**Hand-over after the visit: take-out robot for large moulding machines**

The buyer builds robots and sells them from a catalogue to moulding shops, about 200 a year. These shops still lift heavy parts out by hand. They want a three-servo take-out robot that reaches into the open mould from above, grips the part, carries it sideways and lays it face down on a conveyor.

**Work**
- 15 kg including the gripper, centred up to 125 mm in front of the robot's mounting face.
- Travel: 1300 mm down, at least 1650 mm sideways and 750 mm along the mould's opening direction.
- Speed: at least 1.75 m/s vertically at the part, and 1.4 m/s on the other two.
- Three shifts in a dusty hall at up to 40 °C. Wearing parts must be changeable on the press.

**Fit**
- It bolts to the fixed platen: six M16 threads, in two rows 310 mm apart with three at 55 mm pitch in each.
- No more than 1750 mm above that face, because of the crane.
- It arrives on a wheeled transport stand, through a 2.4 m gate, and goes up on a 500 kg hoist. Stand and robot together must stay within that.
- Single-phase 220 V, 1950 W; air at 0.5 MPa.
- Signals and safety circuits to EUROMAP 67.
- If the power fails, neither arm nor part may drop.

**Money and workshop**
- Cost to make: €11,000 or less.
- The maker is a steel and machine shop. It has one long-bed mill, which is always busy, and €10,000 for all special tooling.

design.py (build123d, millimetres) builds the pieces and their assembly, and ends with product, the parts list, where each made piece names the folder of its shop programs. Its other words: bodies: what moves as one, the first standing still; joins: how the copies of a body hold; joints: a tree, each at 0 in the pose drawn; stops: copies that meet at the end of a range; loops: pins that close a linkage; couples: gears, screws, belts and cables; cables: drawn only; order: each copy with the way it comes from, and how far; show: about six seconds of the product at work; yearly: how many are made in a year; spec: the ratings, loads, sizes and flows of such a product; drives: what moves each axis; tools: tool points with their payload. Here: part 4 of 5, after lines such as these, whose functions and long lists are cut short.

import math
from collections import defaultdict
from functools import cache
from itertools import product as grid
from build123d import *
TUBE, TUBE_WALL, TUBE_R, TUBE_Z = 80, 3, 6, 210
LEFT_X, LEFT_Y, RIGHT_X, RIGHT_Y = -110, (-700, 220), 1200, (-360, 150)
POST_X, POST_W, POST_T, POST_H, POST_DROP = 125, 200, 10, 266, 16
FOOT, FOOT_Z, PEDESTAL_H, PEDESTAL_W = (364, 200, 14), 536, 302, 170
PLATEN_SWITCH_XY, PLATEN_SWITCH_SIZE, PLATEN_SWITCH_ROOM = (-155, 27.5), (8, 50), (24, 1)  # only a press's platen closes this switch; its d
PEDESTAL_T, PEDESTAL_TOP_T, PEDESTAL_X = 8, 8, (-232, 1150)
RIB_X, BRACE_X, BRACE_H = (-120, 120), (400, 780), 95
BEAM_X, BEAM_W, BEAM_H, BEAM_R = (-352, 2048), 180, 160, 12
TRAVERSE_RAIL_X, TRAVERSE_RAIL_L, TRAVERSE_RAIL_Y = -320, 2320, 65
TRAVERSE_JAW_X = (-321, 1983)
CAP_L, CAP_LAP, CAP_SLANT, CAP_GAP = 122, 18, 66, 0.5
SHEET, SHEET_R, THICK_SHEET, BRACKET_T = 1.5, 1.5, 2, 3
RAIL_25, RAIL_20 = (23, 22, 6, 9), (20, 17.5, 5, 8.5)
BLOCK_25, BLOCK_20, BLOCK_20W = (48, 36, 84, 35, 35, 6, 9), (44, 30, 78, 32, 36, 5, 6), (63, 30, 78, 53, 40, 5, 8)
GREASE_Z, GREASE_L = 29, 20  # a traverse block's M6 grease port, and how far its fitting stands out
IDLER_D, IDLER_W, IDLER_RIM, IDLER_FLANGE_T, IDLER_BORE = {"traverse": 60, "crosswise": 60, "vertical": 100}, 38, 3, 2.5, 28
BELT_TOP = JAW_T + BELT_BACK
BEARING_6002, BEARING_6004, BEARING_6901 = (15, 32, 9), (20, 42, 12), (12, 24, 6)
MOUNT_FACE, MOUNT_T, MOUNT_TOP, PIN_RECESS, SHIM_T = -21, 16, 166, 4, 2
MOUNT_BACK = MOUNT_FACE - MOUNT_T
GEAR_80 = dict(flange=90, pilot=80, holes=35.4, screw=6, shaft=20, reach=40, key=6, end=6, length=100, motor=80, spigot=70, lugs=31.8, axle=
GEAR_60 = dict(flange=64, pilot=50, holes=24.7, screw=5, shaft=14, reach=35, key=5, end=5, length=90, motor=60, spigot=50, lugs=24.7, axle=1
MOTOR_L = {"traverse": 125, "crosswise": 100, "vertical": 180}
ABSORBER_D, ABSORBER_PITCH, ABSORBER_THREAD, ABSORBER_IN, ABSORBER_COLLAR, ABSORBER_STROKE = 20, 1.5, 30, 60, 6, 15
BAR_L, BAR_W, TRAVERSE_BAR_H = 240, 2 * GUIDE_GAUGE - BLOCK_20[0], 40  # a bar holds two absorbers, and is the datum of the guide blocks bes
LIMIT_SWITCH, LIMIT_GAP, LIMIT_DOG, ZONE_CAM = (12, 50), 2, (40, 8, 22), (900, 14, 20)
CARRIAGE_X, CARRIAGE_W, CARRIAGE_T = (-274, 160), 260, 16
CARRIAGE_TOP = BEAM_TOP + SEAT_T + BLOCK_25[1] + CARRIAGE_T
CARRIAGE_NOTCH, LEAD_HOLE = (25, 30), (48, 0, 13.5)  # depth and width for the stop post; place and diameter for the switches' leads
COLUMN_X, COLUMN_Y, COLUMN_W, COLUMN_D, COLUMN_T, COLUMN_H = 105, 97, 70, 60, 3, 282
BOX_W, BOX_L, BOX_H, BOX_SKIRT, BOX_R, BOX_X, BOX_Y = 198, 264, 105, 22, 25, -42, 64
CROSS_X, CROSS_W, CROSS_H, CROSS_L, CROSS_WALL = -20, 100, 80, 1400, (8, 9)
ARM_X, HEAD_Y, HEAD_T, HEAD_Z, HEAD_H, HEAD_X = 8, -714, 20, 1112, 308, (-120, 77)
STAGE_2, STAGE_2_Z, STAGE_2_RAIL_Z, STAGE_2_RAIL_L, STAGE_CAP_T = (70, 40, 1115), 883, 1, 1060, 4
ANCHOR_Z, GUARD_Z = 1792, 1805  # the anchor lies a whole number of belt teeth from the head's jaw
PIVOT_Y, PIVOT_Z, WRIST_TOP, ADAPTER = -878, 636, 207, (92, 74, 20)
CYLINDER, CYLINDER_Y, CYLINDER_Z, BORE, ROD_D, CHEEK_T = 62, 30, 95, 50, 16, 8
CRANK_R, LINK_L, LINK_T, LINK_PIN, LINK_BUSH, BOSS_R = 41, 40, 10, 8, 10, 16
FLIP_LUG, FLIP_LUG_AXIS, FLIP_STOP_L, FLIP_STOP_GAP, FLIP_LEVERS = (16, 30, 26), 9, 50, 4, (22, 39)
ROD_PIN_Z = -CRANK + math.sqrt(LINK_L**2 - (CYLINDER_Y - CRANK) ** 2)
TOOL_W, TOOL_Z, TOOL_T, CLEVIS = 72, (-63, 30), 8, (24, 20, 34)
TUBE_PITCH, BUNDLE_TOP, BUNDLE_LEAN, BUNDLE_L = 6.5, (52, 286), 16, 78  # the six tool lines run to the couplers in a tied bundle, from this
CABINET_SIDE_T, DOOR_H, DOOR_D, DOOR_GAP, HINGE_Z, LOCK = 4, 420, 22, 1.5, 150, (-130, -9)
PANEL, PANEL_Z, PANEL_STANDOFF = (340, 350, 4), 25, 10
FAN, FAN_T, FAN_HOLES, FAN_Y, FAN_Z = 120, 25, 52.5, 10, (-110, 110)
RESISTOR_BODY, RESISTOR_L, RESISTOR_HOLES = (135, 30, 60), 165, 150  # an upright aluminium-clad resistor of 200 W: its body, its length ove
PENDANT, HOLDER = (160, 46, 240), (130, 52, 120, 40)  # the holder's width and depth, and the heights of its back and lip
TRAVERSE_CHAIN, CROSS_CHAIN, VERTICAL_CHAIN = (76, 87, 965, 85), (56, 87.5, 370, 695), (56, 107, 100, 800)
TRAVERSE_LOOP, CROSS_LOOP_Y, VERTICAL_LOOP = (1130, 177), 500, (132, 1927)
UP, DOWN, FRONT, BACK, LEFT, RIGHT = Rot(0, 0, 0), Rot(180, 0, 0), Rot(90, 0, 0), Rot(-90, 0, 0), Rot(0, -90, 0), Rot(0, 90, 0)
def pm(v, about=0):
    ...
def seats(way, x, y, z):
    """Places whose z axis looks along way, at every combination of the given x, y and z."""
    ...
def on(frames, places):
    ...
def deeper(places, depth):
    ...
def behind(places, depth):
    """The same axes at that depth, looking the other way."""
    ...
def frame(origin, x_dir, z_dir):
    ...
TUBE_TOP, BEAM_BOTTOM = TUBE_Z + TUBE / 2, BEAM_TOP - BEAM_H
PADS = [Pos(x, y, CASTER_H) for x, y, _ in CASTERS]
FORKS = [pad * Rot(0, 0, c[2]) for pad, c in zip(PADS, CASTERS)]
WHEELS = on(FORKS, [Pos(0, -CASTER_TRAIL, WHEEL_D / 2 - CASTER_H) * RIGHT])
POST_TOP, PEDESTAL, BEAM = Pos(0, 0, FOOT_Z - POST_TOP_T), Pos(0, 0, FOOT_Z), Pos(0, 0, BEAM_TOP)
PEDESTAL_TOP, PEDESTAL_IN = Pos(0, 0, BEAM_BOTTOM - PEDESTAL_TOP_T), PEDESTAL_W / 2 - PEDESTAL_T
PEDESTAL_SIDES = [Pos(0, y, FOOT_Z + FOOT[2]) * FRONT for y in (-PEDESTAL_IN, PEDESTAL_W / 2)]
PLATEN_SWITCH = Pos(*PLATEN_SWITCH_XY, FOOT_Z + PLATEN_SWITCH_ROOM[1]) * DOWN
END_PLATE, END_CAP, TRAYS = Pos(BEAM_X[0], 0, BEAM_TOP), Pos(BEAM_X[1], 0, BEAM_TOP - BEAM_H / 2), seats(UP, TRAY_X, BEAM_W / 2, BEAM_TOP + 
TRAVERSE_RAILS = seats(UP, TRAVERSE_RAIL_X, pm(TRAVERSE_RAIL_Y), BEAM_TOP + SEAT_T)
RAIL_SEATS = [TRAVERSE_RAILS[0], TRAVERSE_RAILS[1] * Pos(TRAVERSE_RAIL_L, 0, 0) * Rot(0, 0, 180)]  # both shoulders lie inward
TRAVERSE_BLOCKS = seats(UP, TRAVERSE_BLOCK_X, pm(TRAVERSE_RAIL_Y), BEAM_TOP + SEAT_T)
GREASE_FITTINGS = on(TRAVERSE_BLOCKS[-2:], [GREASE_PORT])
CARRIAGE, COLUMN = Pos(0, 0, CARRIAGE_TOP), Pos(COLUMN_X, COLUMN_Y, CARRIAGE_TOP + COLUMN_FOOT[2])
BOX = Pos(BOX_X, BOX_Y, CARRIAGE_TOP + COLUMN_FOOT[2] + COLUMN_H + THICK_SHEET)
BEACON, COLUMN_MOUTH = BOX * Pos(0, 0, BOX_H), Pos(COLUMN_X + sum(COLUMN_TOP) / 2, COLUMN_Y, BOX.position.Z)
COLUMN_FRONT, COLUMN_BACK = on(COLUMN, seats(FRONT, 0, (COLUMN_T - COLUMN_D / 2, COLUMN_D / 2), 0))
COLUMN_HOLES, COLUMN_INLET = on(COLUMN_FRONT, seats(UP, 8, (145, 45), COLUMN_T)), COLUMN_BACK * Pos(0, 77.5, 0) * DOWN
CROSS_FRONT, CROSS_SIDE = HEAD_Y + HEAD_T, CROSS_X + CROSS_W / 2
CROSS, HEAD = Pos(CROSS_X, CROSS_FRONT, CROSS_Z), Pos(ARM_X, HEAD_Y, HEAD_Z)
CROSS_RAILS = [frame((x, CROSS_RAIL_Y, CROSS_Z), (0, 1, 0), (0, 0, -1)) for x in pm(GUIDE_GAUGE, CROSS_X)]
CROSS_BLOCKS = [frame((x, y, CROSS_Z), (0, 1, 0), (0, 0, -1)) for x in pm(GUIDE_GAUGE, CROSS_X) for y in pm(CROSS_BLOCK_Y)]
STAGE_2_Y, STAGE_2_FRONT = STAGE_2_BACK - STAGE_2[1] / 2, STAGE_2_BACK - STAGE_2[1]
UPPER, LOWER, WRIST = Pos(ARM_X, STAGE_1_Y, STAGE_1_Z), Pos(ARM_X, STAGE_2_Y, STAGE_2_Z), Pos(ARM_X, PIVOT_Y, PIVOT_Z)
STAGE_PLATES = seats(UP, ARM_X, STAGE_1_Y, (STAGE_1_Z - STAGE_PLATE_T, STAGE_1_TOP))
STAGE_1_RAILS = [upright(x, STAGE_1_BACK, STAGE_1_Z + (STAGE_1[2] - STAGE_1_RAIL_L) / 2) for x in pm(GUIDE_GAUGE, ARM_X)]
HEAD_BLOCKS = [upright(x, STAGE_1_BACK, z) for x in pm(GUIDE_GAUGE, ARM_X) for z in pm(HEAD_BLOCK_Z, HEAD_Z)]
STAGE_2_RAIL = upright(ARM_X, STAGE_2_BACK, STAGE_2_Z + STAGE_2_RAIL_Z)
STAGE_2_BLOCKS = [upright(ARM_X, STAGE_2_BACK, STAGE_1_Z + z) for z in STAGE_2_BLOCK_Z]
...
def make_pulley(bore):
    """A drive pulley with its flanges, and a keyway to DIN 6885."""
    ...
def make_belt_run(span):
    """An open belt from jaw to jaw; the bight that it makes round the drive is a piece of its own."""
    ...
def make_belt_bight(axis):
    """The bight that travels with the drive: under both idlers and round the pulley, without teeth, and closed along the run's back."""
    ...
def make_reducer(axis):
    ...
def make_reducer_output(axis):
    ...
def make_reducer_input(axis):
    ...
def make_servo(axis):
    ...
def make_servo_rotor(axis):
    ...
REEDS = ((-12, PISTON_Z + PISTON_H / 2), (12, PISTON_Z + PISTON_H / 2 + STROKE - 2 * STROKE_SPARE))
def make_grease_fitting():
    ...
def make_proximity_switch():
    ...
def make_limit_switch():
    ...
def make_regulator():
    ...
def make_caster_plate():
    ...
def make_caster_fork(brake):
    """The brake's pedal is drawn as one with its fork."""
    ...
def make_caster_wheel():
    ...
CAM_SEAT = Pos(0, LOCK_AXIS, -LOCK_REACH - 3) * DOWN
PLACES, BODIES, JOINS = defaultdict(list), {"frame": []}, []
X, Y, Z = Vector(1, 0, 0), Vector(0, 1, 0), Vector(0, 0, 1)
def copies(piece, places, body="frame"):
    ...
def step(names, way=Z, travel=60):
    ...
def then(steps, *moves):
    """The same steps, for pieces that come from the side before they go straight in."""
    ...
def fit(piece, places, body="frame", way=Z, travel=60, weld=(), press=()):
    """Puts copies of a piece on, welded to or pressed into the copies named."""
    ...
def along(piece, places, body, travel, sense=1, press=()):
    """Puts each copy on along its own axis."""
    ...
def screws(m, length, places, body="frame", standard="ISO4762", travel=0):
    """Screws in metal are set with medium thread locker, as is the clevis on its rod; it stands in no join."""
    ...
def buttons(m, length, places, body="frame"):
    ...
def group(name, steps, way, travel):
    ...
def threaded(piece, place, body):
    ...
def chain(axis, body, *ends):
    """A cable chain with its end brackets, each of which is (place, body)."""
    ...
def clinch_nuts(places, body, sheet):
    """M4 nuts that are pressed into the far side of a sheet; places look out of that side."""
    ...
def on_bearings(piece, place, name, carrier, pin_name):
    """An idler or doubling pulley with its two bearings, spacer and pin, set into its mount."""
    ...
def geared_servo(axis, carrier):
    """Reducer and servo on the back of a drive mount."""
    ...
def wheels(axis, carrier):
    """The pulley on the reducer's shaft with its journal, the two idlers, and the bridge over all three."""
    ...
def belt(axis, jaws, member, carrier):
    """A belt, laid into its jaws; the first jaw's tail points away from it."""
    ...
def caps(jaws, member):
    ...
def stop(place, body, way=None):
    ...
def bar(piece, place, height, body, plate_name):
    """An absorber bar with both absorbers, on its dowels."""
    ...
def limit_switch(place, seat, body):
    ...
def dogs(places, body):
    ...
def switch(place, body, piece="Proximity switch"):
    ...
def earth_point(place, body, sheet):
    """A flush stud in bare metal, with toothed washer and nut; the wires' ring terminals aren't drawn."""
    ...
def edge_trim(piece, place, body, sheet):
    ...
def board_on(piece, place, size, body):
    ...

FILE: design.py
def stand_steps():
    left, right = Pos(LEFT_X, LEFT_Y[0], TUBE_Z) * Rot(0, 0, 90), Pos(RIGHT_X, RIGHT_Y[0], TUBE_Z) * Rot(0, 0, 90)
    steps = fit("Spine", Pos(LEFT_X + TUBE / 2, 0, TUBE_Z))
    steps += fit("Long outrigger", left, way=-X, weld=["Spine-1"]) + fit("Short outrigger", right, way=X, weld=["Spine-1"])
    steps += fit("Caster pad", PADS[:2], way=-Z, weld=["Long outrigger-1"]) + fit("Caster pad", PADS[2:], way=-Z, weld=["Short outrigger-1"])
    steps += fit("Post web", Pos(0, POST_T / 2, TUBE_TOP) * FRONT, weld=["Spine-1"])
    steps += fit("Post flange", frame((-POST_X - POST_T / 2, 0, TUBE_TOP), Y, X), weld=["Long outrigger-1", "Post web-1"])
    steps += fit("Post saddle", frame((POST_X - POST_T / 2, 0, TUBE_TOP), Y, X), weld=["Spine-1", "Post web-1"])
    steps += fit("Post top", POST_TOP, weld=["Post web-1", "Post flange-1", "Post saddle-1"])
    for k, (pad, fork, wheel) in enumerate(zip(PADS, FORKS, WHEELS), 1):
        kind = "Brake caster" if pad.position.X < 0 else "Caster"
        steps += step(copies(f"{kind} plate", pad) + copies(f"{kind} fork", fork, f"swivel {k}") + copies(f"{kind} wheel", wheel, f"wheel {k}"), -Z, 20)
    return steps + [s for side_, way in ((CASTER_SEATS[:2], -X), (CASTER_SEATS[2:], X)) for s in then(screws(8, 12, on(PADS, side_), standard="ISO4017"), way * 60)]


def pedestal_steps():
    sides, under = ["Pedestal side-1", "Pedestal rear-1"], BEAM_BOTTOM - PEDESTAL_TOP_T
    steps = fit("Pedestal foot", PEDESTAL)
    steps += fit("Pedestal rib", [frame((x - PEDESTAL_T / 2, 0, FOOT_Z + FOOT[2]), Y, X) for x in RIB_X], weld=["Pedestal foot-1"])
    for name, place, way in zip(sides, PEDESTAL_SIDES, (-Y, Y)):
        steps += fit(name[:-2], place, way=way, weld=["Pedestal foot-1", "Pedestal rib-1", "Pedestal rib-2"])
    steps += fit("Pedestal brace", [frame((x, 0, under), Y, X) for x in BRACE_X], travel=120, weld=sides)
    steps += fit("Pedestal top", PEDESTAL_TOP, weld=sides)
    steps = group("pedestal", steps, Z, 60) + then(screws(12, 35, POST_SEATS[::2]), Y * -120) + then(screws(12, 35, POST_SEATS[1::2]), Y * 120)
    for seat, way in zip(FOOT_SEATS, (-X, X)):
        steps += then(fit("Bolt sleeve", deeper([seat], SLEEVE_H), travel=5) + screws(16, 70, [seat]), way * 150)
    nut = behind([PLATEN_SWITCH], FOOT[2] - PLATEN_SWITCH_ROOM[1])
    steps += then(along("Platen switch", behind([PLATEN_SWITCH], 0), "frame", 25) + along("Platen switch nut", nut, "frame", 40), X * -150)
    return steps

def beam_steps():
    steps = fit("Traverse beam", BEAM) + fit("Rail seat", RAIL_SEATS, weld=["Traverse beam-1"]) + fit("End plate", END_PLATE, way=-X, weld=["Traverse beam-1"])
    steps = group("beam", steps, Z, 60) + screws(8, 16, BEAM_SEATS)
    steps += fit("Chain tray", TRAYS, way=Y) + buttons(6, 10, on(TRAYS, TRAY_SEATS))
    steps += fit("Filter regulator", REGULATOR, way=Y, travel=100) + buttons(6, 10, REGULATOR_SEATS)
    steps += fit("Traverse rail", TRAVERSE_RAILS) + screws(6, 25, TRAVERSE_RAIL_SEATS)
    for place in TRAVERSE_BLOCKS:
        steps += fit("Traverse block", place, "carriage", X, TRAVERSE_RAIL_X + TRAVERSE_RAIL_L + 50 - place.position.X)
    steps += along("Grease fitting", GREASE_FITTINGS, "carriage", 10)
    steps += fit("Zone cam", ZONE) + screws(5, 30, on(ZONE, ZONE_SEATS), standard="ISO10642")
    steps += fit("Traverse stop", TRAVERSE_STOPS, way=Y) + screws(8, 30, on(TRAVERSE_STOPS, TRAVERSE_STOP_SEATS))
    return steps + fit("Switch dog", TRAVERSE_DOGS) + screws(5, 20, on(TRAVERSE_DOGS, TENSION_SEATS))


def carriage_steps():
    c, traverse, crosswise = "carriage", DRIVE["traverse"], DRIVE["crosswise"]
    table = fit("Carriage plate", CARRIAGE, c) + bar("Absorber bar", CROSS_BAR, BAR_W, c, "Carriage plate-1")
    table += fit("Guide block", CROSS_BLOCKS, c) + screws(5, 16, CROSS_BLOCK_SEATS, c) + limit_switch(CROSS_LIMIT, CROSS_LIMIT_SEAT, c)
    table += bar("Traverse bar", TRAVERSE_BAR, TRAVERSE_BAR_H, c, "Carriage plate-1") + switch(SWITCHES[0], c, "Traverse switch") + switch(SWITCHES[1], c, "Traverse switch")
    steps = group("table", table, Z, 60) + screws(6, 16, TRAVERSE_BLOCK_SEATS, c)
    unit = fit("Traverse mount", traverse, c) + geared_servo("traverse", c) + wheels("traverse", c)
    steps += group("traverse drive", unit, Z, 80) + screws(8, 30, on(traverse, SHOULDER_SEATS), c)
    steps += fit("Fixed jaw", TRAVERSE_JAWS[0]) + fit("Belt jaw", TRAVERSE_JAWS[1]) + belt("traverse", TRAVERSE_JAWS, "frame", c) + caps(TRAVERSE_JAWS[:1], "frame")
    cap = TRAVERSE_JAWS[1] * Pos(0, 0, BELT_TOP)
    steps += group("stop post", fit("Buffer cap", cap) + fit("Stop post", cap * POST_SEAT, weld=["Buffer cap-1"]), Z, 20) + screws(5, 30, on(TRAVERSE_JAWS[1], JAW_SEATS))
    steps += fit("Tension block", TENSION_BLOCKS[0]) + screws(5, 20, on(TENSION_BLOCKS[0], TENSION_SEATS)) + screws(5, 30, JACK_SEATS["traverse"])
    steps += fit("Chain bracket", CHAIN_BRACKET, c, Y) + screws(5, 12, CHAIN_BRACKET_SEATS, c)
    walls = ["Column outer-1", "Column inner-1"]
    column = fit("Column foot", COLUMN, c) + fit("Column outer", COLUMN, c, X, weld=["Column foot-1"]) + fit("Column inner", COLUMN, c, -X, weld=["Column foot-1"])
    column += fit("Column front", COLUMN_FRONT, c, -Y, weld=["Column foot-1", *walls])
    column += fit("Column back", COLUMN_BACK, c, Y, weld=["Column foot-1", *walls])
    column += fit("Box floor", BOX, c, weld=["Column front-1", "Column back-1"])
    column += clinch_nuts(behind(HOOD_SEATS, SHEET + THICK_SHEET) + behind(BOX_NUT_4, THICK_SHEET), c, "Box floor-1")
    column += along("Standoff M3x10", deeper(on(IO_BOARD, board_seats(IO_BOARD_SIZE)), 10 + BOARD_T), c, 15, -1, ["Box floor-1"])
    column += along("Column bush", COLUMN_HOLES, c, 10, press=["Column front-1"])
    column += edge_trim("Column trim", COLUMN_INLET, c, "Column back-1") + edge_trim("Floor trim", COLUMN_MOUTH, c, "Box floor-1")
    steps += group("column", column, Z, 60) + screws(6, 20, COLUMN_SEATS, c)
    steps += fit("Mount leg", on(crosswise, LEGS), c)
    unit = fit("Crosswise mount", crosswise, c) + switch(SWITCHES[2], c) + geared_servo("crosswise", c) + wheels("crosswise", c)
    return steps + [{"group": "crosswise drive", "steps": unit}, {"put": ["@crosswise drive"], "path": [[0, 0, 65], [200, 0, 0]]}] + screws(6, 110, on(crosswise, on(LEGS, LEG_SEATS)), c)


def crosswise_steps():
    c, mount = "cross", DRIVE["vertical"]
    beam = fit("Crosswise beam", CROSS, c) + fit("Crosswise rail", CROSS_RAILS, c, -Z) + screws(5, 16, CROSS_RAIL_SEATS, c)
    beam += along("Dowel 5x16", deeper(NOSE_DOWELS, 8), c, 12, press=["Crosswise beam-1"])
    steps = group("crosswise beam", beam, -Y, 900) + stop(CROSS_STOP, c)
    steps += fit("Tail stop", TAIL, c, -Z) + screws(8, 50, on(TAIL, TAIL_SEATS), c) + along("Buffer", [TAIL * TAIL_BUFFER], c, 10) + dogs(CROSS_DOGS, c)
    steps += fit("Home flag", FLAG, c, X, 20) + buttons(4, 10, FLAG_SEATS, c)
    steps += along("Belt jaw", CROSS_JAWS, c, 30) + belt("crosswise", CROSS_JAWS, c, "carriage") + caps(CROSS_JAWS, c)
    steps += fit("Tension block", TENSION_BLOCKS[1], c, X) + screws(5, 20, on(TENSION_BLOCKS[1], TENSION_SEATS), c) + screws(5, 30, JACK_SEATS["crosswise"], c)
    head = fit("Head plate", HEAD, c) + along("Dowel 5x16", deeper(on(mount, MOUNT_DOWELS), 8), c, 12, -1, ["Head plate-1"]) + limit_switch(HEAD_LIMIT, HEAD_LIMIT_SEAT, c)
    steps += group("head", head, -Y, 30) + screws(6, 25, NOSE_SEATS, c) + bar("Absorber bar", HEAD_BAR, BAR_W, c, "Head plate-1")
    steps += fit("Guide block", HEAD_BLOCKS, c, -Y) + screws(5, 20, HEAD_BLOCK_SEATS, c, travel=30)
    steps += fit("Vertical mount", mount, c, -Y, 30) + screws(8, 45, on(mount, MOUNT_SEATS), c) + geared_servo("vertical", c)
    return steps + fit("Head tray", HEAD_TRAY, c, Z, 160) + buttons(5, 12, HEAD_TRAY_SEATS, c)


def arm_steps():
    a, b, c = "first stage", "second stage", "cross"
    stage = fit("First stage", UPPER, a) + fit("First stage rail", STAGE_1_RAILS, a, Y) + screws(5, 16, STAGE_1_RAIL_SEATS, a) + stop(VERTICAL_STOPS[1], a)
    stage += fit("Flange block", STAGE_2_BLOCKS, a, -Y) + screws(5, 16, STAGE_2_BLOCK_SEATS, a) + stop(CATCH_STOPS[0], a) + stop(CATCH_STOPS[1], a)
    stage += fit("Stage plate", STAGE_PLATES[0], a, -Z) + fit("Stage plate", STAGE_PLATES[1], a) + screws(6, 25, STAGE_PLATE_SEATS, a)
    stage += fit("Bracket shim", on(PULLEY_BRACKETS, [BRACKET_SHIM]), a, -Y, 30) + fit("Pulley bracket", PULLEY_BRACKETS, a, -X) + screws(6, 25, on(PULLEY_BRACKETS, BRACKET_SEATS), a)
    steps = group("first stage", stage + dogs(VERTICAL_DOGS, a), Z, 400) + stop(VERTICAL_STOPS[0], a, way=-Z) + wheels("vertical", c)
    steps += along("Belt jaw", VERTICAL_JAWS, a, 30) + belt("vertical", VERTICAL_JAWS, a, c) + caps(VERTICAL_JAWS, a) + screws(5, 45, JACK_SEATS["vertical"], a)
    stage = fit("Second stage", LOWER, b) + fit("Second stage rail", STAGE_2_RAIL, b, Y) + screws(5, 16, STAGE_2_RAIL_SEATS, b)
    stage += fit("Belt anchor", ANCHOR, b, -X) + screws(6, 12, ANCHOR_SEATS, b, "ISO10642") + fit("Stage cap", STAGE_CAP, b) + screws(5, 12, STAGE_CAP_SEATS, b)
    catch = fit("Catch block", CATCH, b) + along("Safety absorber", on(CATCH, CATCH_ABSORBERS), b, ABSORBER_IN + 2)
    stage += along("Cable bush", [CAP_BUSH], b, 10, press=["Stage cap-1"]) + group("catch", catch, Y, 30) + screws(8, 25, on(CATCH, STOP_SEATS), b)
    steps += group("second stage", stage, Z, 1250) + wrist_steps()
    steps += [s for k, place in enumerate(DOUBLING) for s in on_bearings("Doubling pulley", place, f"doubling pulley {k + 1}", a, "Idler pin")]
    steps += screws(8, 60, on(DOUBLING, [PIN_SEAT]), a, "ISO10642")
    steps += threaded("Doubling belt", DOUBLING[0], a) + then(fit("Doubling jaw", DOUBLING_JAWS[1], b, -X, 8), Y * -80) + then(screws(5, 20, on(DOUBLING_JAWS[1], JAW_BACK_SEATS), b), Y * -80)
    steps += then(fit("Belt arm", BELT_ARM, c, -Z, 10), X * -100) + screws(6, 30, BELT_ARM_SEATS, c)
    steps += then(fit("Head jaw", DOUBLING_JAWS[0], c, X, 8), Y * -80) + screws(5, 30, HEAD_JAW_SEATS, c)
    steps += fit("Switch dog", ARM_DOG, a, Z, 40) + screws(5, 20, on(ARM_DOG, TENSION_SEATS), a) + switch(SWITCHES[3], b)
    return steps + fit("Chain guard", GUARD, b, -Y) + buttons(4, 8, GUARD_SEATS, b)


def wrist_steps():
    b, (_, _, w) = "second stage", BEARING_6901
    steps = fit("Arm foot", ADAPTERS[0], b, -Z) + screws(6, 25, STAGE_FOOT_SEATS, b)
    wrist = step(copies("Wrist cylinder", WRIST, b) + copies("Piston rod", WRIST * Pos(0, CYLINDER_Y, 0), "piston")
                 + copies("Reed switch", on(WRIST, [Pos(x, CYLINDER_Y + CYLINDER / 2, z) for x, z in REEDS]), b))
    wrist += fit("Wrist flange", ADAPTERS[1], b) + screws(6, 25, CYLINDER_SEATS, b)
    wrist += along("Dowel 5x16", deeper(behind(on(ADAPTERS[1], ADAPTER_DOWELS), ADAPTER[2]), 8), b, 12, press=["Wrist flange-1"])
    wrist += fit("Clevis", WRIST * Pos(0, CYLINDER_Y, ROD_PIN_Z), "piston", -Z, 20)
    link = fit("Link", LINK, "link") + along("Link bush", on(LINK, seats(UP, (0, LINK_L), 0, -LINK_T / 2)), "link", 15, press=["Link-1"])
    flip = fit("Flip block", WRIST, "flip") + along("Wrist axle", [WRIST * RIGHT * Pos(0, 0, -40)], "flip", 90, press=["Flip block-1"])
    flip += group("link", link, Y, 40) + along("Crank pin", [CRANK_PIN * Pos(0, 0, -CLEVIS[0] / 2)], "flip", 50, press=["Flip block-1"])
    wrist += group("flip", flip, -Z, 40) + along("Rod pin", [ROD_PIN * Pos(0, 0, -CLEVIS[0] / 2)], "piston", 50, press=["Clevis-1"])
    for name, way, sense in (("Left cheek", LEFT, -1), ("Right cheek", RIGHT, 1)):
        seat = WRIST * way * Pos(0, 0, CYLINDER / 2)
        wrist += along("Axle shim", deeper([seat], 1), "flip", 20)
        cheek_steps = fit(name, WRIST, b)
        outer, inner = copies("Bearing 6901 outer ring", seat, b), copies("Bearing 6901 inner ring", seat, "flip")
        JOINS.extend([[outer[0], name + "-1", "press"], [inner[0], "Wrist axle-1", "press"]])
        tip = FLIP_STOPS[sense > 0]
        cheek_steps += step(outer + inner, X * -sense, 12) + fit("Stop lug", tip, b, X * -sense, 20) + screws(5, 20, FLIP_LUG_SEATS[sense > 0], b, "ISO10642")
        cheek_steps += along("Flip absorber", [tip], b, 35) + along("Absorber nut", [tip * Pos(0, 0, FLIP_STOP_GAP + FLIP_LUG[2])], b, 25)
        wrist += group(name.lower(), cheek_steps, X * sense, 20) + screws(6, 16, CHEEK_SEATS[sense > 0], b, "ISO10642")
        wrist += along("Axle cap", deeper([seat], -CHEEK_T), b, 10, press=[name + "-1"])
    wrist += along("Speed valve", PORTS, b, 20) + fit("Link guard", WRIST, "flip", -Y) + fit("Tool plate", WRIST, "flip", -Y) + screws(5, 12, TOOL_SEATS, "flip")
    wrist += fit("Coupler bracket", COUPLER_BRACKET, b, X) + buttons(4, 10, COUPLER_BRACKET_SEATS, b) + along("Coupler", COUPLERS[:4], b, 25)
    wrist += along("Tool socket", COUPLERS[4:], b, 25) + along("Coupler nut", behind(COUPLERS, BRACKET_T), b, 16)
    return steps + group("wrist", wrist, -Z, 30) + screws(5, 30, on(ADAPTERS[0], ADAPTER_SEATS), b)


def cabinet_steps():
    shell = fit("Cabinet shell", CABINET) + fit("Cabinet right", CABINET, way=X, weld=["Cabinet shell-1"]) + fit("Cabinet left", CABINET, way=-X, weld=["Cabinet shell-1"])
    shell += along("Standoff M6x10", deeper(PANEL_SEATS, PANEL[2] + PANEL_STANDOFF), "frame", 15, -1, ["Cabinet shell-1"])
    shell += fit("Pendant holder", PENDANT_HOLDER, way=Y, weld=["Cabinet shell-1"])
    steps = group("cabinet", shell, -X, 60) + screws(8, 12, CABINET_SEATS)
    steps += earth_point(EARTH_STUD, "frame", "Cabinet shell-1")
    for piece, place, nut, t in (("Blanking plug", GROMMET, "Gland nut M20", CABINET_SIDE_T), ("Mains gland", GLAND, "Gland nut M20", CABINET_SIDE_T),
                                 ("Press socket", SOCKET, "Gland nut M25", CABINET_SIDE_T), ("Harness gland", HARNESS_GLAND, "Gland nut M40", SHEET),
                                 ("Pendant socket", PENDANT_SOCKET, "Gland nut M20", SHEET)):
        steps += along(piece, [place], "frame", 15) + then(along(nut, behind([place], t), "frame", 50), Z * 100, Y * -350)
    steps += along("Fan", FANS, "frame", 30) + along("Fan filter", FANS, "frame", 20, -1) + buttons(4, 16, on(FANS, FAN_SEATS))
    gear = fit("Back panel", BACK_PANEL) + along("Standoff M3x10", deeper(on(RELAY_BOARD, board_seats(RELAY_BOARD_SIZE)), 10 + BOARD_T), "frame", 15, -1, ["Back panel-1"])
    gear += fit("DIN rail", DIN_RAIL, way=-Y) + buttons(4, 6, DIN_RAIL_SEATS)
    for piece, place in [("End clamp", END_CLAMPS[1]), *zip(RAIL_ROW[::-1], RAIL_PLACES[::-1]), ("End clamp", END_CLAMPS[0])]:
        gear += fit(piece, place, way=-X, travel=260)
    JOINS.extend([f"End clamp-{k}", "DIN rail-1", "clamp"] for k in (1, 2))
    gear += [s for rating, place in zip(("750 W", "400 W", "1 kW"), AMPLIFIERS) for s in fit(f"Servo drive {rating}", place, way=-Y)]
    gear += fit("Controller", CONTROLLER, way=-Y) + screws(4, 8, AMPLIFIER_SEATS + CONTROLLER_SEATS)
    gear += fit("Mains filter", MAINS_FILTER, way=-Y) + fit("Braking resistor", RESISTOR, way=-Y) + buttons(4, 6, LUG_SEATS)
    gear += board_on("Relay board", RELAY_BOARD, RELAY_BOARD_SIZE, "frame")
    steps += group("back panel", gear, -Y, 320) + buttons(6, 10, PANEL_SEATS)
    door = fit("Door", CABINET, "door") + clinch_nuts(behind(on(HINGES, HINGE_SEATS[0]), 5 + SHEET), "door", "Door-1") + earth_point(DOOR_STUD, "door", "Door-1")
    door += step(copies("Lock body", DOOR_LOCK, "door") + copies("Lock handle", DOOR_LOCK, "lock"), -Y, 40) + buttons(4, 6, on(DOOR_LOCK, LOCK_SEATS), "door")
    door += fit("Lock cam", DOOR_LOCK, "lock", Y, 10) + buttons(4, 8, [DOOR_LOCK * CAM_SEAT], "lock")
    steps += [{"group": "door", "steps": door}, {"put": ["@door"], "path": [[20, 0, 0], [0, -60, 0]]}]
    for place in HINGES:
        steps += step(copies("Hinge leaf", place) + copies("Hinge door leaf", place, "door"), X, 20)
    return steps + buttons(4, 10, on(HINGES, HINGE_SEATS[0]), "door") + buttons(4, 10, on(HINGES, HINGE_SEATS[1]))

def finishing_steps():
    c, b = "carriage", "second stage"
    steps = fit("Valve manifold", MANIFOLD, c) + screws(4, 16, MANIFOLD_SEATS, c) + fit("Ejector", EJECTORS, c) + screws(4, 12, EJECTOR_SEATS, c)
    steps += board_on("IO board", IO_BOARD, IO_BOARD_SIZE, c)
    steps += chain("traverse", "frame", (TRAVERSE_CHAIN_ENDS[0], c)) + buttons(4, 8, deeper(TRAVERSE_CHAIN_SEATS[0], -BRACKET_T), c) + buttons(4, 6, deeper(TRAVERSE_CHAIN_SEATS[1], -SHEET))
    steps += chain("crosswise", c, (CROSS_CHAIN_ENDS[1], "cross")) + then(buttons(4, 6, deeper(CROSS_CHAIN_SEATS[0], -THICK_SHEET), c), Y * 120) + buttons(5, 12, CROSS_CHAIN_SEATS[1], "cross")
    steps += chain("vertical", "first stage", *zip(VERTICAL_CHAIN_ENDS, (b, "cross")))  # the loop travels as far as the first stage
    steps += buttons(4, 6, deeper(VERTICAL_CHAIN_SEATS[0], -THICK_SHEET), b) + buttons(4, 6, deeper(VERTICAL_CHAIN_SEATS[1], -THICK_SHEET), "cross")
    sides = [END_CAP * Pos(0, y, 0) * FRONT for y in (-BEAM_W / 2 - CAP_GAP, BEAM_W / 2 + CAP_GAP + SHEET)]
    cap = fit("End cap", END_CAP) + fit("End cap side", sides[0], way=-Y, weld=["End cap-1"]) + fit("End cap side", sides[1], way=Y, weld=["End cap-1"])
    steps += group("end cap", cap, X, 40) + buttons(5, 8, END_CAP_SEATS)
    hood = fit("Box hood", BOX, c) + fit("Box front", BOX * Pos(0, SHEET - BOX_L / 2, 0) * FRONT, c, -Y, weld=["Box hood-1"]) + fit("Box back", BOX * Pos(0, BOX_L / 2, 0) * FRONT, c, Y, weld=["Box hood-1"])
    hood += step(copies("Beacon base", BEACON, c) + copies("Beacon lens", BEACON, c)) + buttons(4, 10, BEACON_SEATS, c)
    steps += group("hood", hood, Z, 140) + buttons(4, 8, HOOD_SEATS, c)
    cover = fit("Carriage cover", COVER, c) + along("Pressure switch", GAUGES, c, 20) + buttons(3, 8, on(GAUGES, seats(DOWN, pm(10), 0, -SHEET)), c)
    steps += [{"group": "carriage cover", "steps": cover}, {"put": ["@carriage cover"], "path": [[0, 0, 6], [130, 0, 0]]}] + buttons(4, 8, COVER_SEATS, c)
    steps += along("Cover spacer", deeper(DRIVE_COVER_SEATS, SHEET + SPACER_L), "cross", 15)
    steps += fit("Drive cover", DRIVE_COVER, "cross", -Y, 100) + buttons(4, 8, DRIVE_COVER_SEATS, "cross")
    steps += fit("Arm cover", ARM_COVER, "first stage", -Y, 80) + buttons(4, 8, ARM_COVER_SEATS, "first stage")
    JOINS.extend([["Switch box-1", "Long outrigger-1", "rests"], ["Press plug-1", "Long outrigger-1", "rests"], ["Teach pendant-1", "Pendant holder-1", "rests"]])
    steps += [{"put": copies("Cable tie", CABLE_TIES, b), "in_place": "tied"}] + fit("Press plug", PRESS_PLUG) + fit("Teach pendant", PENDANT_PLACE, travel=80)
    return steps + step(copies("Switch box", SWITCH_BOX) + copies("Stop button", SWITCH_BOX)) + fit("Mains plug", PLUG, way=X)


PLUG = Pos(LEFT_X + 70, -372, 178)
PENDANT_PLACE = PENDANT_HOLDER * Pos(0, (HOLDER[1] - PENDANT[1]) / 2, SHEET)
ORDER = stand_steps() + pedestal_steps() + beam_steps() + carriage_steps() + crosswise_steps() + arm_steps() + cabinet_steps() + finishing_steps()

# ---------------------------------------------------------------- cables and tubes
# Supply rails
#   220 V 1~, 9 A in a cycle: mains plug - switch box - breaker 16 A - filter - two contactors in series - the three servo drives; filter - 24 V supply
#   DC link, 310 V: joins all three drives, so that the one chopper and 200 W resistor take the braking energy of every axis, 340 J if all stop at once
#   24 V, 4 A for 70 W of loads: supply - terminal block - controller, pendant, safety relays, relay board, fans and, through the I/O cable, the I/O board
#   Safe 24 V: terminal block - a third pole of each contactor, in series - drive 3's brake output and, through the I/O cable, the flip valve's coils
#   Air, 0.5 MPa: hose - filter regulator with pressure switch and check valve - traverse chain - valve manifold - flip cylinder, two single-acting grippers, two ejectors
#   Earth: mains lead - cabinet stud - terminal block and back panel, door, beam; each servo through the fourth core of its power cable
# Loads and inputs
#   Traverse servo 750 W, 13 A peak: drive 1, 4 x 1.5 mm2 and a screened encoder cable, through the traverse chain
#   Crosswise servo 400 W, 8 A peak: drive 2, the same, through the traverse chain and the column
#   Vertical servo 1 kW, 13 A at its torque limit, and its 24 V brake: drive 3 and its brake output, 4 x 1.5 + 2 x 0.5 mm2 and an encoder cable, through two chains
#   Five valves of two coils each and the beacon: outputs of the I/O board; limit, proximity, reed, vacuum and tooling switches: its inputs; RS-485 to the controller
#   Without power the flip valve shuts in its middle position and locks the cylinder, and the four tool valves stay as they are, so that the part stays held
#   Air pressure switch: an input of the controller, which stops the cycle under 0.4 MPa
#   Platen switch: an input of the controller, which holds all axes to short, slow strokes while it is open
#   Flip's reed switches: the controller lowers a part only while they show it face down
#   Teach pendant: its socket - controller (24 V, RS-422); its stop button - safety relay 1; its enabling switch - safety relay 2
# Safety circuits, each of two channels; either relay drops both contactors, whose mirror contacts lie in the reset loop, and with them brake and flip valve
#   Safety relay 1: the stop buttons of switch box and pendant; two of its contacts go to the press on A1/C1 and A2/C2
#   Safety relay 2: the press's emergency stop ZA1/ZC1 and ZA2/ZC2, its guard ZA3/ZC3 and ZA4/ZC4, and terminals for the fence's door, which the enabling switch bridges in teaching
#   Press, EUROMAP 67: 50-pole plug - lead - socket; the twelve safety cores go straight to the safety relays, the process cores through the relay board to the controller
CABLES = []


def run(body, *corners, r=25, offset=(0, 0, 0)):
    """Points and directions along straights with rounded corners; offset is the cable's place in its bundle."""
    corners, offset = [Vector(c) for c in corners], Vector(offset)
    ways = [(b - a).normalized() for a, b in zip(corners, corners[1:])]
    points = [(corners[0] + offset, ways[0])]
    for k, (a, b) in enumerate(zip(ways, ways[1:]), 1):
        angle = a.get_angle(b)
        room = min((corners[k] - corners[k - 1]).length / (1 + (k > 1)), (corners[k + 1] - corners[k]).length / (1 + (k < len(ways) - 1)))
        reach = min(r * math.tan(math.radians(angle / 2)), room)
        points.append((corners[k] - a * reach + offset, a))
        offset = offset.rotate(Axis((0, 0, 0), a.cross(b)), angle) if angle > 0.01 else offset
        points.append((corners[k] + b * reach + offset, b))
    points.append((corners[-1] + offset, ways[-1]))
    return [[body, [round(v, 1) for v in p], [round(v, 3) for v in w]] for k, (p, w) in enumerate(points) if k == 0 or (p - points[k - 1][0]).length > 1]


def cable(d, *runs, colour="black rubber"):
    CABLES.append({"d": d, "finish": colour, "through": [point for r in runs for point in r]})


def spot(place, x=0, y=0, z=0):
    return (place * Pos(x, y, z)).position


def jumper(d, a, b, front, colour, r=12):
    """A wire in the cabinet, from the front of one device to the front of another."""
    cable(d, run("frame", a, (a.X, front, a.Z), (b.X, front, b.Z), b, r=r), colour=colour)


def terminal(name, y, x=0, k=0):
    """On the k-th device of that name."""
    return spot(RAIL_PLACES[RAIL_ROW.index(name) + k], x, y, RAIL_GEAR[name][2] - 14)


def plug(k, x, y):
    return spot(AMPLIFIERS[k], 11 * x, 45 * y, 162)


def control(x, y):
    return spot(CONTROLLER, 40 * x, 45 * y, 72)


# Sockets on the two boards, and how high a lead leaves them
IO_SOCKETS = {"bus": (52, 0), "valves": (-30, 32), "beacon": (6, 32), "carriage": (-32, -32), "pressure": (-4, -32), "arm": (24, -32), "tool": (34, 32)}
RELAY_SOCKETS = {"control": (0, 30), "press": (0, -30)}
SOCKET_H = 14


def io(name):
    return spot(IO_BOARD, *IO_SOCKETS[name], SOCKET_H)


def to_board(name, z, *before):
    p = io(name)
    return run("carriage", *before, (p.X, p.Y, z), p, r=16)


def cabinet_wiring():
    blue, earth, grey = "#1f4fb0 plastic", "#b7c922 plastic", "grey plastic"
    filter_in, filter_out = spot(MAINS_FILTER, -25, 0, 40), spot(MAINS_FILTER, 25, 0, 40)
    for a, b, front in ((terminal("Breaker", 32), filter_in, -70), (filter_out, terminal("Contactor", -30), -75), (filter_out + Z * 8, terminal("Power supply", -40), -100),
                        (terminal("Contactor", 30), terminal("Contactor", -30, k=1), -85), (terminal("Contactor", 30, k=1), plug(0, -1, 1), -150),
                        (plug(0, -1, 1) + Z * 8, plug(1, -1, 1), -145), (plug(1, -1, 1) + Z * 8, plug(2, -1, 1), -145)):
        jumper(6, a, b, front, grey, 18)
    for a, b in ((plug(0, -1, 0), plug(1, -1, 0) + Z * 8), (plug(1, -1, 0), plug(2, -1, 0) + Z * 8), (plug(2, -1, 0), spot(RESISTOR, 0, 0, RESISTOR_BODY[2]))):  # DC link and resistor
        jumper(5, a, b, -150, "white plastic")
    jumper(5, terminal("Power supply", 40), terminal("Terminal block", 26), -100, blue)
    relay = {name: spot(RELAY_BOARD, *xy, SOCKET_H) for name, xy in RELAY_SOCKETS.items()}
    for a, b, front in ((terminal("Terminal block", 26, 10), control(-1, -1), -70), (terminal("Terminal block", -26, -10), terminal("Safety relay", -40), -105),
                        (terminal("Safety relay", -40, 6), terminal("Safety relay", -40, k=1), -95), (terminal("Safety relay", 46), terminal("Safety relay", 46, -6, 1), -92),
                        *((terminal("Safety relay", 40, 6 * k - 3, 1), terminal("Contactor", 34, -9, k), -105 + 6 * k) for k in (0, 1)),
                        (terminal("Safety relay", 30), control(-1, 1), -140), (terminal("Safety relay", 30, k=1), control(-1, 1) + X * 8, -132), (control(1, -1), relay["control"], -60)):
        jumper(4, a, b, front, blue)
    safe = terminal("Contactor", 30, 9, 1)
    for a, b, front in ((terminal("Terminal block", -26, -16), terminal("Contactor", -30, 9), -115), (terminal("Contactor", 30, 9), terminal("Contactor", -30, 9, 1), -75),
                        (safe, plug(2, 1, 0), -155), (safe + Z * 6, control(0, -1) + X * 9, -120)):  # safe 24 V, through both contactors to the brake output and the I/O cable
        jumper(4, a, b, front, "orange plastic")
    for a, b in ((control(0, 1), plug(2, 1, 1)), (plug(2, 1, 1) + Z * 8, plug(1, 1, 1)), (plug(1, 1, 1) + Z * 8, plug(0, 1, 1))):
        jumper(5, a, b, -160, "#2e9e4f plastic", 15)
    for fan, x in zip(FANS, (0, 10)):
        a, b = terminal("Terminal block", -26, x), spot(fan, 0, -FAN / 2, FAN_T / 2)
        for z, colour in zip(pm(1), ("red plastic", "black plastic")):
            cable(2, run("frame", a, (a.X, -185, a.Z), (b.X, -185, b.Z), b, r=15, offset=(0, 0, z)), colour=colour)
    inside, stud = spot(SOCKET, 0, 0, -10), spot(EARTH_STUD, 0, 0, -20)
    cable(8, run("frame", inside, (relay["press"].X, inside.Y, inside.Z), (relay["press"].X, -60, relay["press"].Z), relay["press"], r=30), colour=grey)
    for k in (0, 1):  # the press's safety cores
        a, b = inside + Y * (7 - 14 * k), terminal("Safety relay", -46, 5, k)
        cable(6, run("frame", a, (b.X, a.Y - 40, a.Z), (b.X, a.Y - 60, b.Z), b, r=20), colour="yellow plastic")
    pendant = spot(PENDANT_SOCKET, 0, 0, -10)
    for x, b, colour in ((-5, terminal("Safety relay", -46, -5), "yellow plastic"), (0, terminal("Safety relay", -46, -5, 1), "yellow plastic"), (5, control(1, 1), grey)):
        a = pendant + X * x
        cable(4, run("frame", a, (a.X, -170, a.Z), (b.X, -170, b.Z), b, r=20), colour=colour)
    gland, breaker = spot(GLAND, 0, 0, -40), terminal("Breaker", -32)
    cable(3, run("frame", gland, (stud.X, gland.Y, stud.Z), stud), colour=earth)
    cable(4, run("frame", gland, (-620, gland.Y, gland.Z), (-620, -130, 870), terminal("Safety relay", -30)), colour="yellow plastic")
    jumper(3, stud, terminal("Terminal block", -26, 17), -110, earth)
    beam, door = spot(CABINET_SEATS[0], 0, 0, 8), spot(DOOR_STUD, 0, 0, -12)
    cable(3, run("frame", stud, (stud.X, beam.Y, stud.Z), (beam.X - 60, beam.Y, stud.Z), beam - X * 40, beam), colour=earth)
    cable(3, run("door", door, door - X * 40, door + Vector(-50, 0, -60)), run("frame", (-425, -215, 730), (-440, -120, 722), (stud.X, -120, 722), stud), colour=earth)
    box = spot(SWITCH_BOX, 79, 22, 46)
    cable(9, run("frame", breaker, (breaker.X, -120, breaker.Z), (breaker.X, gland.Y, gland.Z), gland + X * 100, (-290, -200, 600), (-250, -235, 310), (-150, -230, 265), (-10, -250, 270), (10, box.Y, box.Z), box, r=45))


def coil(turns, rx, ry, z, start):
    """Spare lead, coiled round the switch box."""
    angles = [math.radians(start + 60 * k) for k in range(int(6 * turns) + 1)]
    centre = SWITCH_BOX.position
    return [["frame", [round(centre.X + (rx + 2 * k) * math.cos(a)), round(centre.Y + (ry + 2 * k) * math.sin(a)), round(z + k + 16 * math.cos(a) ** 2 * math.cos(a + k // 6))],
             [round(-rx * math.sin(a), 1), round(ry * math.cos(a), 1), 0]] for k, a in enumerate(angles)]


def leads():
    """The mains lead, the press lead and the air hose, which lie coiled on the stand, and the pendant's lead, whose spare length isn't drawn."""
    box, press, top = spot(SWITCH_BOX, 79, -12, 46), spot(SOCKET, 0, 0, 44), PLUG.position
    cable(9, run("frame", box, box + X * 25), coil(2, 105, 85, TUBE_TOP + 8, 60), run("frame", (-140, -215, 280), (-255, -300, 270), (-215, -425, 268), (-70, -440, 265), top + Z * 70, top, r=40))
    hood, socket, pendant = spot(PRESS_PLUG, 0, -PRESS_HOOD[0] / 2, 50), spot(PENDANT_SOCKET, 0, 0, 44), spot(PENDANT_PLACE, PENDANT[0] / 2, PENDANT[1] / 2, 30)
    cable(12, run("frame", press, press + X * 30, (-305, -230, 500), (-285, -290, 300), r=60), coil(2, 130, 115, TUBE_TOP + 10, 200),
          run("frame", (-245, -475, 262), (-110, -510, 258), (55, -430, 258), (55, -230, 258), (-165, -150, 258), (-160, 60, 258), (-150, 108, 285), hood - Y * 8, hood, r=40))
    cable(8, run("frame", socket, socket + Y * 30, (pendant.X + 45, socket.Y + 30, pendant.Z - 60), pendant + X * 45, pendant, r=25))
    inlet = spot(REGULATOR, -26, 0, 36)
    cable(10, run("frame", inlet, (-343, inlet.Y, inlet.Z), (-343, 104, 1036), (-343, -104, 1036), (-305, -104, 880), (-295, -150, 740), (-215, -220, 360), (-200, -225, 300), r=35), coil(1, 118, 100, TUBE_TOP + 30, 180))


def traverse_chain(y):
    (x, middle), r = TRAVERSE_LOOP, TRAVERSE_CHAIN[1]
    low, high = CHAINS["traverse"].position.Z - r, CHAINS["traverse"].position.Z + r
    return run("frame", (100, middle + y, low), (x + r, middle + y, low), (x + r, middle + y, high), (x - 20, middle + y, high), r=r), Vector(CHAIN_BRACKET.position.X + 20, middle + y, high)


def crosswise_chain(x, z):
    y, r, middle = CROSS_LOOP_Y, CROSS_CHAIN[1], CHAINS["crosswise"].position.Z
    return run("carriage", (CROSS_X, 165, middle + r), (CROSS_X, y + r, middle + r), (CROSS_X, y + r, middle - r), (CROSS_X, y - 20, middle - r), r=r, offset=(x, 0, z))


def column_way(start, y):
    """From the traverse chain's end in at the column's back."""
    return [start, (COLUMN_X + 5, start.Y, start.Z), (COLUMN_X + 5, start.Y, 1078), (COLUMN_X, y, 1165)]


def up_the_column(y, x=0):
    mouth = COLUMN_MOUTH.position
    return [(COLUMN_X + x, y, 1208), (mouth.X + x + 14, y, mouth.Z - 14), (mouth.X + x - 8, y, mouth.Z + 20)]


def harness():
    """Cabinet to carriage: power and encoder of each servo, the I/O cable and the air line."""
    gland, lane, low = HARNESS_GLAND.position, TRAVERSE_LOOP[1], CHAINS["traverse"].position.Z - TRAVERSE_CHAIN[1]
    air, last = spot(REGULATOR, 41, -15, 44), Vector(0, math.cos(math.pi / 6), math.sin(math.pi / 6)) * 11.7
    cable(4, run("frame", control(1, 1) + X * 9, (control(1, 1).X + 9, -205, control(1, 1).Z), (control(1, 1).X + 9, -205, gland.Z + 40), (gland.X - last.Y, -150, gland.Z + last.Z),
                 (gland.X - last.Y, 110, gland.Z + last.Z), (-260, 150, 822), (air.X, air.Y, 822), air, r=20), colour="grey plastic")  # the air pressure switch
    start, foot = control(1, -1) + X * 12, spot(PLATEN_SWITCH, 0, 0, -PLATEN_SWITCH_SIZE[1])
    cable(4, run("frame", start, (start.X, -195, start.Z), (start.X, -195, gland.Z + 40), (gland.X + last.Y, -150, gland.Z + last.Z),
                 (gland.X + last.Y, 120, gland.Z + last.Z), (-260, foot.Y, 640), (foot.X, foot.Y, 640), foot, r=20), colour="grey plastic")  # the platen switch
    sources = [plug(1, -1, -1), plug(1, 1, -1), plug(2, -1, -1), plug(2, 1, -1), control(0, -1), None, plug(0, -1, -1), plug(0, 1, -1)]
    for k, (source, d) in enumerate(zip(sources, (8, 6, 8, 6, 8, 8, 8, 6))):
        y, turn = 8 * k - 28, math.radians(60 * (k - (k > 4) * 2))
        if source:
            offset = Vector(0, math.cos(turn), math.sin(turn)) * (8.5 * (k != 4))
            first = run("frame", source, (source.X, -200, source.Z), (source.X, -200, gland.Z + offset.Z), (-480, -200 + offset.Y, gland.Z + offset.Z), r=30)
            first += run("frame", (-460, -200, gland.Z), (gland.X, -200, gland.Z), (gland.X, 170, gland.Z), (-300, lane, 810), (-200, lane, low), (-100, lane, low), r=55, offset=offset)
        else:
            outlet = spot(REGULATOR, 56, 0, 36)
            first = run("frame", outlet, (60, outlet.Y, outlet.Z), (60, 240, 780), (-215, 240, 800), (-215, lane + y, low), (-100, lane + y, low), r=40)
        chain, start = traverse_chain(y)
        inside = COLUMN_Y + y + (8 if k < 2 else 0)
        if k < 2:
            motor = DRIVE["crosswise"] * Pos(0, GEAR_60["height"] + 36, MOUNT_BACK - GEAR_60["length"] - MOTOR_L["crosswise"])
            x, socket = COLUMN_X + 2 + 12 * k, spot(motor, 0, 0, 6 if k else 68)
            tail = [(x, inside, 1206), (x, 36, 1206)] + ([(166, 10, 1220), (166, 10, 1365), socket + Z * 28, socket] if k else [(socket.X, 22, 1216), socket - Z * 35, socket])
            rest = [run("carriage", *column_way(start, inside), *tail, r=24)]
        elif k < 4:
            x = -21 + 8 * (k - 2)
            socket = spot(DRIVE["vertical"], 0, GEAR_80["height"] + 52, MOUNT_BACK - GEAR_80["length"] - MOTOR_L["vertical"] + (56 if k == 2 else 18))
            rest = [run("carriage", *column_way(start, inside), *up_the_column(inside), (CROSS_X + x, inside, 1410), (CROSS_X + x, 150, 1363), r=26), crosswise_chain(x, 0),
                    run("cross", (CROSS_X + x, -150, 1188), (CROSS_X + x, -240, 1188), (socket.X - 40, -400, 1188), (socket.X - 40, -440, socket.Z), (socket.X - 40, socket.Y, socket.Z), socket, r=26)]
        elif k == 4:
            rest = [to_board("bus", 1405, *column_way(start, inside), *up_the_column(inside), (-12, inside, 1405))]
        elif k == 5:
            port = spot(MANIFOLD, 18, 48, 18)
            rest = [run("carriage", *column_way(start, inside), *up_the_column(inside), (-25, inside, 1385), (port.X, 85, port.Z), port, r=24)]
        else:
            socket = spot(DRIVE["traverse"], 9, GEAR_80["height"] + 46, MOUNT_BACK - GEAR_80["length"] - MOTOR_L["traverse"] + (56 if k == 6 else 18))
            rest = [run("carriage", start, (80, start.Y, start.Z), (30, start.Y, 1015), (-105, start.Y, 1015), (-105, socket.Y, socket.Z), socket, r=26)]
        cable(d, first, chain, *rest, colour="black rubber" if source else "#2b7fd0 plastic")


def arm_lines():
    """Valve box to wrist: four tool tubes, two tool signal leads, two tubes for the flip and the switch lead."""
    yellow, green = "#e3a51c plastic", "#3f9e35 plastic"
    valve = lambda k, x: spot(MANIFOLD, x, 19 * k, 54)
    sources = [spot(EJECTORS[0], 0, 15, 42), spot(EJECTORS[1], 0, 15, 42), valve(0, 20), valve(-1, 20), io("tool") + X * 2, io("tool") - X * 2, valve(-2, 20), valve(-2, 0), io("arm")]
    couplers = [spot(c, 0, 0, -16) for c in COUPLERS]
    middle, r, (x, top) = CHAINS["vertical"].position.Y, VERTICAL_CHAIN[1], VERTICAL_LOOP
    window, slot_z = CROSS_FRONT + CROSS_WINDOWS[1][0], STAGE_2_Z + STAGE_2_WINDOWS[1][0]
    for k, source in enumerate(sources):
        u, v = TUBE_PITCH * (k % 3 - 1), TUBE_PITCH * (k // 3 - 1)
        first = run("carriage", source, (source.X, source.Y, 1426 + v), (CROSS_X + u, 95 + 40 * (k < 2), 1420 + v), (CROSS_X + u, 155, 1363 + v), r=18)
        beam = run("cross", (CROSS_X, -150, 1188), (CROSS_X, -232, 1188), (CROSS_X, -335, 1130), (CROSS_X, -560, 1112), (CROSS_X, window, 1112), (50, window, 1112), (x, middle + r, 1088), (x, middle + r, 1180), r=28, offset=(u, 0, -v))
        lane = Vector(beam[-1][1]) - Vector(x, middle + r, beam[-1][1][2])
        arch = run("first stage", (x, middle + r, top - 20), (x, middle + r, top + r), (x, middle - r, top + r), (x, middle - r, top - 20), r=r, offset=lane)
        lane = Vector(lane.X, -lane.Y, 0)
        down = run("second stage", (x, middle - r, GUARD_Z + 45), (x, middle - r, GUARD_Z), (ARM_X, middle - r, GUARD_Z), (ARM_X, STAGE_2_Y - 1, GUARD_Z), (ARM_X, STAGE_2_Y - 1, slot_z + 90), r=26, offset=lane)
        out = Vector(ARM_X + 30, STAGE_2_Y + pm(TUBE_PITCH / 2)[k > 2], slot_z - 4 + 8 * (k % 3) + 24 * (k > 5))
        if k < 6:
            tail = [*(spot(at, u, out.Y - STAGE_2_Y) for at in (BUNDLE, *CABLE_TIES, BUNDLE * Pos(0, 0, -BUNDLE_L))), couplers[k] + Z * 12, couplers[k]]
        else:
            goal = spot(PORTS[k - 6], 0, 20, 17) if k < 8 else spot(WRIST, REEDS[1][0], CYLINDER_Y + CYLINDER / 2, REEDS[1][1])
            tail = [(66, -834, out.Z - 28), (66, -822, 870), (40, -786, goal.Z + 10), (goal.X, -786, goal.Z), goal]
        cable(6 if k not in (4, 5, 8) else 5, first, crosswise_chain(u, v), beam, arch, down, run("second stage", out + Vector(-8, 0, 8), out + Vector(14, 0, -12), *tail, r=20), colour=yellow if k < 3 else green)
    reed = [spot(WRIST, x, CYLINDER_Y + CYLINDER / 2, z - 8) for x, z in REEDS[::-1]]
    cable(3, run("second stage", reed[0], reed[0] + Y * 15, reed[1] + Y * 15, reed[1], r=10))
    lead, hole, out = spot(SWITCHES[3], -17, 0, 7), CAP_BUSH.position, Vector(ARM_X + 30, STAGE_2_Y - 3.3, slot_z + 28)
    cable(4, run("second stage", lead, lead + Vector(0, -12, 0), lead + Vector(-10, -12, 36), hole + Z * 40, (hole.X, hole.Y, slot_z + 80), out + Vector(-16, 0, 16), out + Vector(16, 0, -12),
                 (72, -836, 940), (60, -818, 870), (38, -780, reed[0].Z), reed[0] + Y * 18, reed[0], r=12))  # the arm-up switch shares the reed switches' lead
    lead = spot(HEAD_LIMIT, 0, 0, -LIMIT_SWITCH[1])
    cable(4, run("carriage", io("arm") + X * 5, (io("arm").X + 5, io("arm").Y, 1408), (CROSS_X + 15, 95, 1408), (CROSS_X + 15, 155, 1363), r=18), crosswise_chain(15, 0),
          run("cross", (CROSS_X + 15, -150, 1188), (CROSS_X + 13, -232, 1188), (CROSS_X + 13, -335, 1130), (CROSS_X + 13, -420, 1140), (lead.X, -600, 1135), lead + Y * 30, lead, r=28))
    for k, ejector in enumerate(EJECTORS):
        a, b = valve(k + 1, -25 + 20 * k), spot(ejector, 0, -15, 42)
        cable(6, run("carriage", a, a + Z * 25, (b.X, b.Y, a.Z + 25), b, r=18), colour="#2b7fd0 plastic")


def carriage_wiring():
    coils, beacon = spot(MANIFOLD, 36, -30, 42), BEACON.position
    cable(6, to_board("valves", coils.Z, coils), colour="grey plastic")
    cable(4, to_board("beacon", 1410, beacon, (beacon.X, beacon.Y, 1410)), colour="red plastic")
    column = [(COLUMN_X + 8, COLUMN_Y - 20, 1106), *up_the_column(COLUMN_Y - 20, 10), (0, COLUMN_Y - 20, 1400)]
    low_way = lambda x, z: [(x, 48, z), (COLUMN_X + 8, 56, z + 30), *column]
    past_idler = lambda x, top, z: [(x + 32, -111, top), (x + 32, -111, z), (x, -85, z), *low_way(x, z)]
    hole, under = Vector(*LEAD_HOLE[:2], 0), CARRIAGE_TOP - CARRIAGE_T - 8
    zone, limit, cross = *(spot(place, -17, 0, 8) for place in SWITCHES[:2]), spot(CROSS_LIMIT, 0, 0, -LIMIT_SWITCH[1])
    starts = ([zone, zone - X * 14, (zone.X - 14, 3, under)], [limit, limit - X * 14, (limit.X - 14, -3, under)], [cross, cross - Z * 14, (15, cross.Y, under), (15, 0, under)])
    for k, (start, y) in enumerate(zip(starts, (4.2, -4.2, 0))):
        cable(4, to_board("carriage", 1400, *start, hole + Vector(0, y, under), hole + Vector(0, y, 1064 + 5 * k), (80, 30, 1064 + 5 * k), *low_way(80, 1064 + 5 * k)))
    a = spot(SWITCHES[2], -17, 0, 7)
    cable(4, to_board("carriage", 1400, a, a + X * 14, (a.X + 14, -111, a.Z), *past_idler(86, a.Z, 1075)))
    for k, gauge in enumerate(GAUGES):
        a, b = spot(gauge, 0, 0, -8), spot(EJECTORS[k], 0, 0, 42)
        cable(4, to_board("pressure", 1400, a + X * 3, a + Vector(3, 16, 0), *past_idler(91, a.Z, 1065 + 5 * k)))
        cable(4, run("carriage", a, a + Y * 16, *past_idler(86, a.Z, 1065 + 5 * k)[:-1], (-4, COLUMN_Y - 20, 1435), (b.X, b.Y, 1435), b, r=14), colour="white plastic")
    front, rear = (spot(fitting, 0, 0, GREASE_L) for fitting in GREASE_FITTINGS)
    cable(4, run("carriage", front, front + X * 35, front + Vector(35, -15, 72), rear + Vector(15, -40, 52), rear + Vector(40, 25, 18), rear + X * 30, rear, r=22), colour="white plastic")  # grease


for wiring in (cabinet_wiring, leads, harness, arm_lines, carriage_wiring):
    wiring()

if __name__ == "__main__":
    assembly = Compound(children=[
        PLACES["Spine"][0] * make_spine(),  # Spine-1
        PLACES["Long outrigger"][0] * make_long_outrigger(),  # Long outrigger-1
        PLACES["Short outrigger"][0] * make_short_outrigger(),  # Short outrigger-1
        *[at * make_caster_pad() for at in PLACES["Caster pad"]],  # Caster pad
        PLACES["Post web"][0] * make_post_web(),  # Post web-1
        PLACES["Post flange"][0] * make_post_flange(),  # Post flange-1
        PLACES["Post saddle"][0] * make_post_saddle(),  # Post saddle-1
        PLACES["Post top"][0] * make_post_top(),  # Post top-1
        *[at * make_caster_plate() for at in PLACES["Brake caster plate"]],  # Brake caster plate
        *[at * make_caster_fork(True) for at in PLACES["Brake caster fork"]],  # Brake caster fork
        *[at * make_caster_wheel() for at in PLACES["Brake caster wheel"]],  # Brake caster wheel
        *[at * make_caster_plate() for at in PLACES["Caster plate"]],  # Caster plate
        *[at * make_caster_fork(False) for at in PLACES["Caster fork"]],  # Caster fork
        *[at * make_caster_wheel() for at in PLACES["Caster wheel"]],  # Caster wheel
        PLACES["Pedestal foot"][0] * make_pedestal_foot(),  # Pedestal foot-1
        *[at * make_pedestal_rib() for at in PLACES["Pedestal rib"]],  # Pedestal rib
        PLACES["Pedestal side"][0] * make_pedestal_side(),  # Pedestal side-1
        PLACES["Pedestal rear"][0] * make_pedestal_rear(),  # Pedestal rear-1
        *[at * make_pedestal_brace() for at in PLACES["Pedestal brace"]],  # Pedestal brace
        PLACES["Pedestal top"][0] * make_pedestal_top(),  # Pedestal top-1
        *[at * make_ring(17, 22, SLEEVE_H) for at in PLACES["Bolt sleeve"]],  # Bolt sleeve
        PLACES["Platen switch"][0] * make_stud(*PLATEN_SWITCH_SIZE),  # Platen switch-1
        PLACES["Platen switch nut"][0] * make_nut(PLATEN_SWITCH_SIZE[0], 13, 4),  # Platen switch nut-1
        PLACES["Traverse beam"][0] * make_traverse_beam(),  # Traverse beam-1
        *[at * make_rail_seat() for at in PLACES["Rail seat"]],  # Rail seat
        PLACES["End plate"][0] * make_end_plate(),  # End plate-1
        *[at * make_chain_tray() for at in PLACES["Chain tray"]],  # Chain tray
        PLACES["Filter regulator"][0] * make_regulator(),  # Filter regulator-1
        *[at * make_rail(RAIL_25, TRAVERSE_RAIL_L) for at in PLACES["Traverse rail"]],  # Traverse rail
        *[at * make_guide_block(BLOCK_25, RAIL_25) for at in PLACES["Traverse block"]],  # Traverse block
        *[at * make_grease_fitting() for at in PLACES["Grease fitting"]],  # Grease fitting
        PLACES["Zone cam"][0] * make_zone_cam(),  # Zone cam-1
        *[at * make_traverse_stop() for at in PLACES["Traverse stop"]],  # Traverse stop
        *[at * make_tension_block() for at in PLACES["Switch dog"]],  # Switch dog
        PLACES["Carriage plate"][0] * make_carriage_plate(),  # Carriage plate-1
        *[at * make_absorber_bar() for at in PLACES["Absorber bar"]],  # Absorber bar
        PLACES["Traverse bar"][0] * make_traverse_bar(),  # Traverse bar-1

        *[at * make_absorber() for at in PLACES["Safety absorber"]],  # Safety absorber
        *[at * make_limit_switch() for at in PLACES["Limit switch"]],  # Limit switch
        *[at * make_nut(LIMIT_SWITCH[0], 17, 4) for at in PLACES["Limit switch nut"]],  # Limit switch nut
        *[at * make_guide_block(BLOCK_20, RAIL_20) for at in PLACES["Guide block"]],  # Guide block
        *[at * make_stop_block() for at in PLACES["Stop block"]],  # Stop block
        *[at * make_limit_dog() for at in PLACES["Limit dog"]],  # Limit dog
        *[at * make_proximity_switch() for at in PLACES["Traverse switch"]],  # Traverse switch
        PLACES["Traverse mount"][0] * make_traverse_mount(),  # Traverse mount-1
        PLACES["Traverse reducer"][0] * make_reducer("traverse"),  # Traverse reducer-1
        PLACES["Traverse reducer output"][0] * make_reducer_output("traverse"),  # Traverse reducer output-1
        PLACES["Traverse reducer input"][0] * make_reducer_input("traverse"),  # Traverse reducer input-1
        PLACES["Traverse servo"][0] * make_servo("traverse"),  # Traverse servo-1
        PLACES["Traverse servo rotor"][0] * make_servo_rotor("traverse"),  # Traverse servo rotor-1
        *[at * make_pulley(20) for at in PLACES["Pulley 20"]],  # Pulley 20
        *[at * make_journal("traverse") for at in PLACES["Journal 20"]],  # Journal 20
        *[at * make_ring(28, 42, 12) for at in PLACES["Bearing 6004 outer ring"]],  # Bearing 6004 outer ring
        *[at * make_ring(20, 27.4, 12) for at in PLACES["Bearing 6004 inner ring"]],  # Bearing 6004 inner ring
        PLACES["Traverse bridge"][0] * make_bridge("traverse"),  # Traverse bridge-1
        *[at * make_idler(IDLER_D["traverse"]) for at in PLACES["Idler"]],  # Idler
        *[at * make_ring(15.1, 20, IDLER_W - 2 * BEARING_6002[2]) for at in PLACES["Bearing spacer"]],  # Bearing spacer
        *[at * make_ring(21, 32, 9) for at in PLACES["Bearing 6002 outer ring"]],  # Bearing 6002 outer ring
        *[at * make_ring(15, 20.4, 9) for at in PLACES["Bearing 6002 inner ring"]],  # Bearing 6002 inner ring
        *[at * make_idler_pin() for at in PLACES["Idler pin"]],  # Idler pin
        *[at * make_bridge_pin() for at in PLACES["Bridge pin"]],  # Bridge pin
        *[at * make_ring(15.1, 20, SHIM_T) for at in PLACES["Idler spacer"]],  # Idler spacer
        *[at * make_belt_jaw() for at in PLACES["Belt jaw"]],  # Belt jaw
        PLACES["Fixed jaw"][0] * make_fixed_jaw(),  # Fixed jaw-1
        PLACES["Traverse belt"][0] * make_belt_run(TRAVERSE_JAW_X[1] - TRAVERSE_JAW_X[0]),  # Traverse belt-1
        PLACES["Traverse belt bight"][0] * make_belt_bight("traverse"),  # Traverse belt bight-1
        PLACES["Buffer cap"][0] * make_buffer_cap(),  # Buffer cap-1
        *[at * make_tension_block() for at in PLACES["Tension block"]],  # Tension block
        PLACES["Stop post"][0] * make_stop_post(),  # Stop post-1
        PLACES["Chain bracket"][0] * make_chain_bracket(),  # Chain bracket-1
        PLACES["Column foot"][0] * make_column_foot(),  # Column foot-1
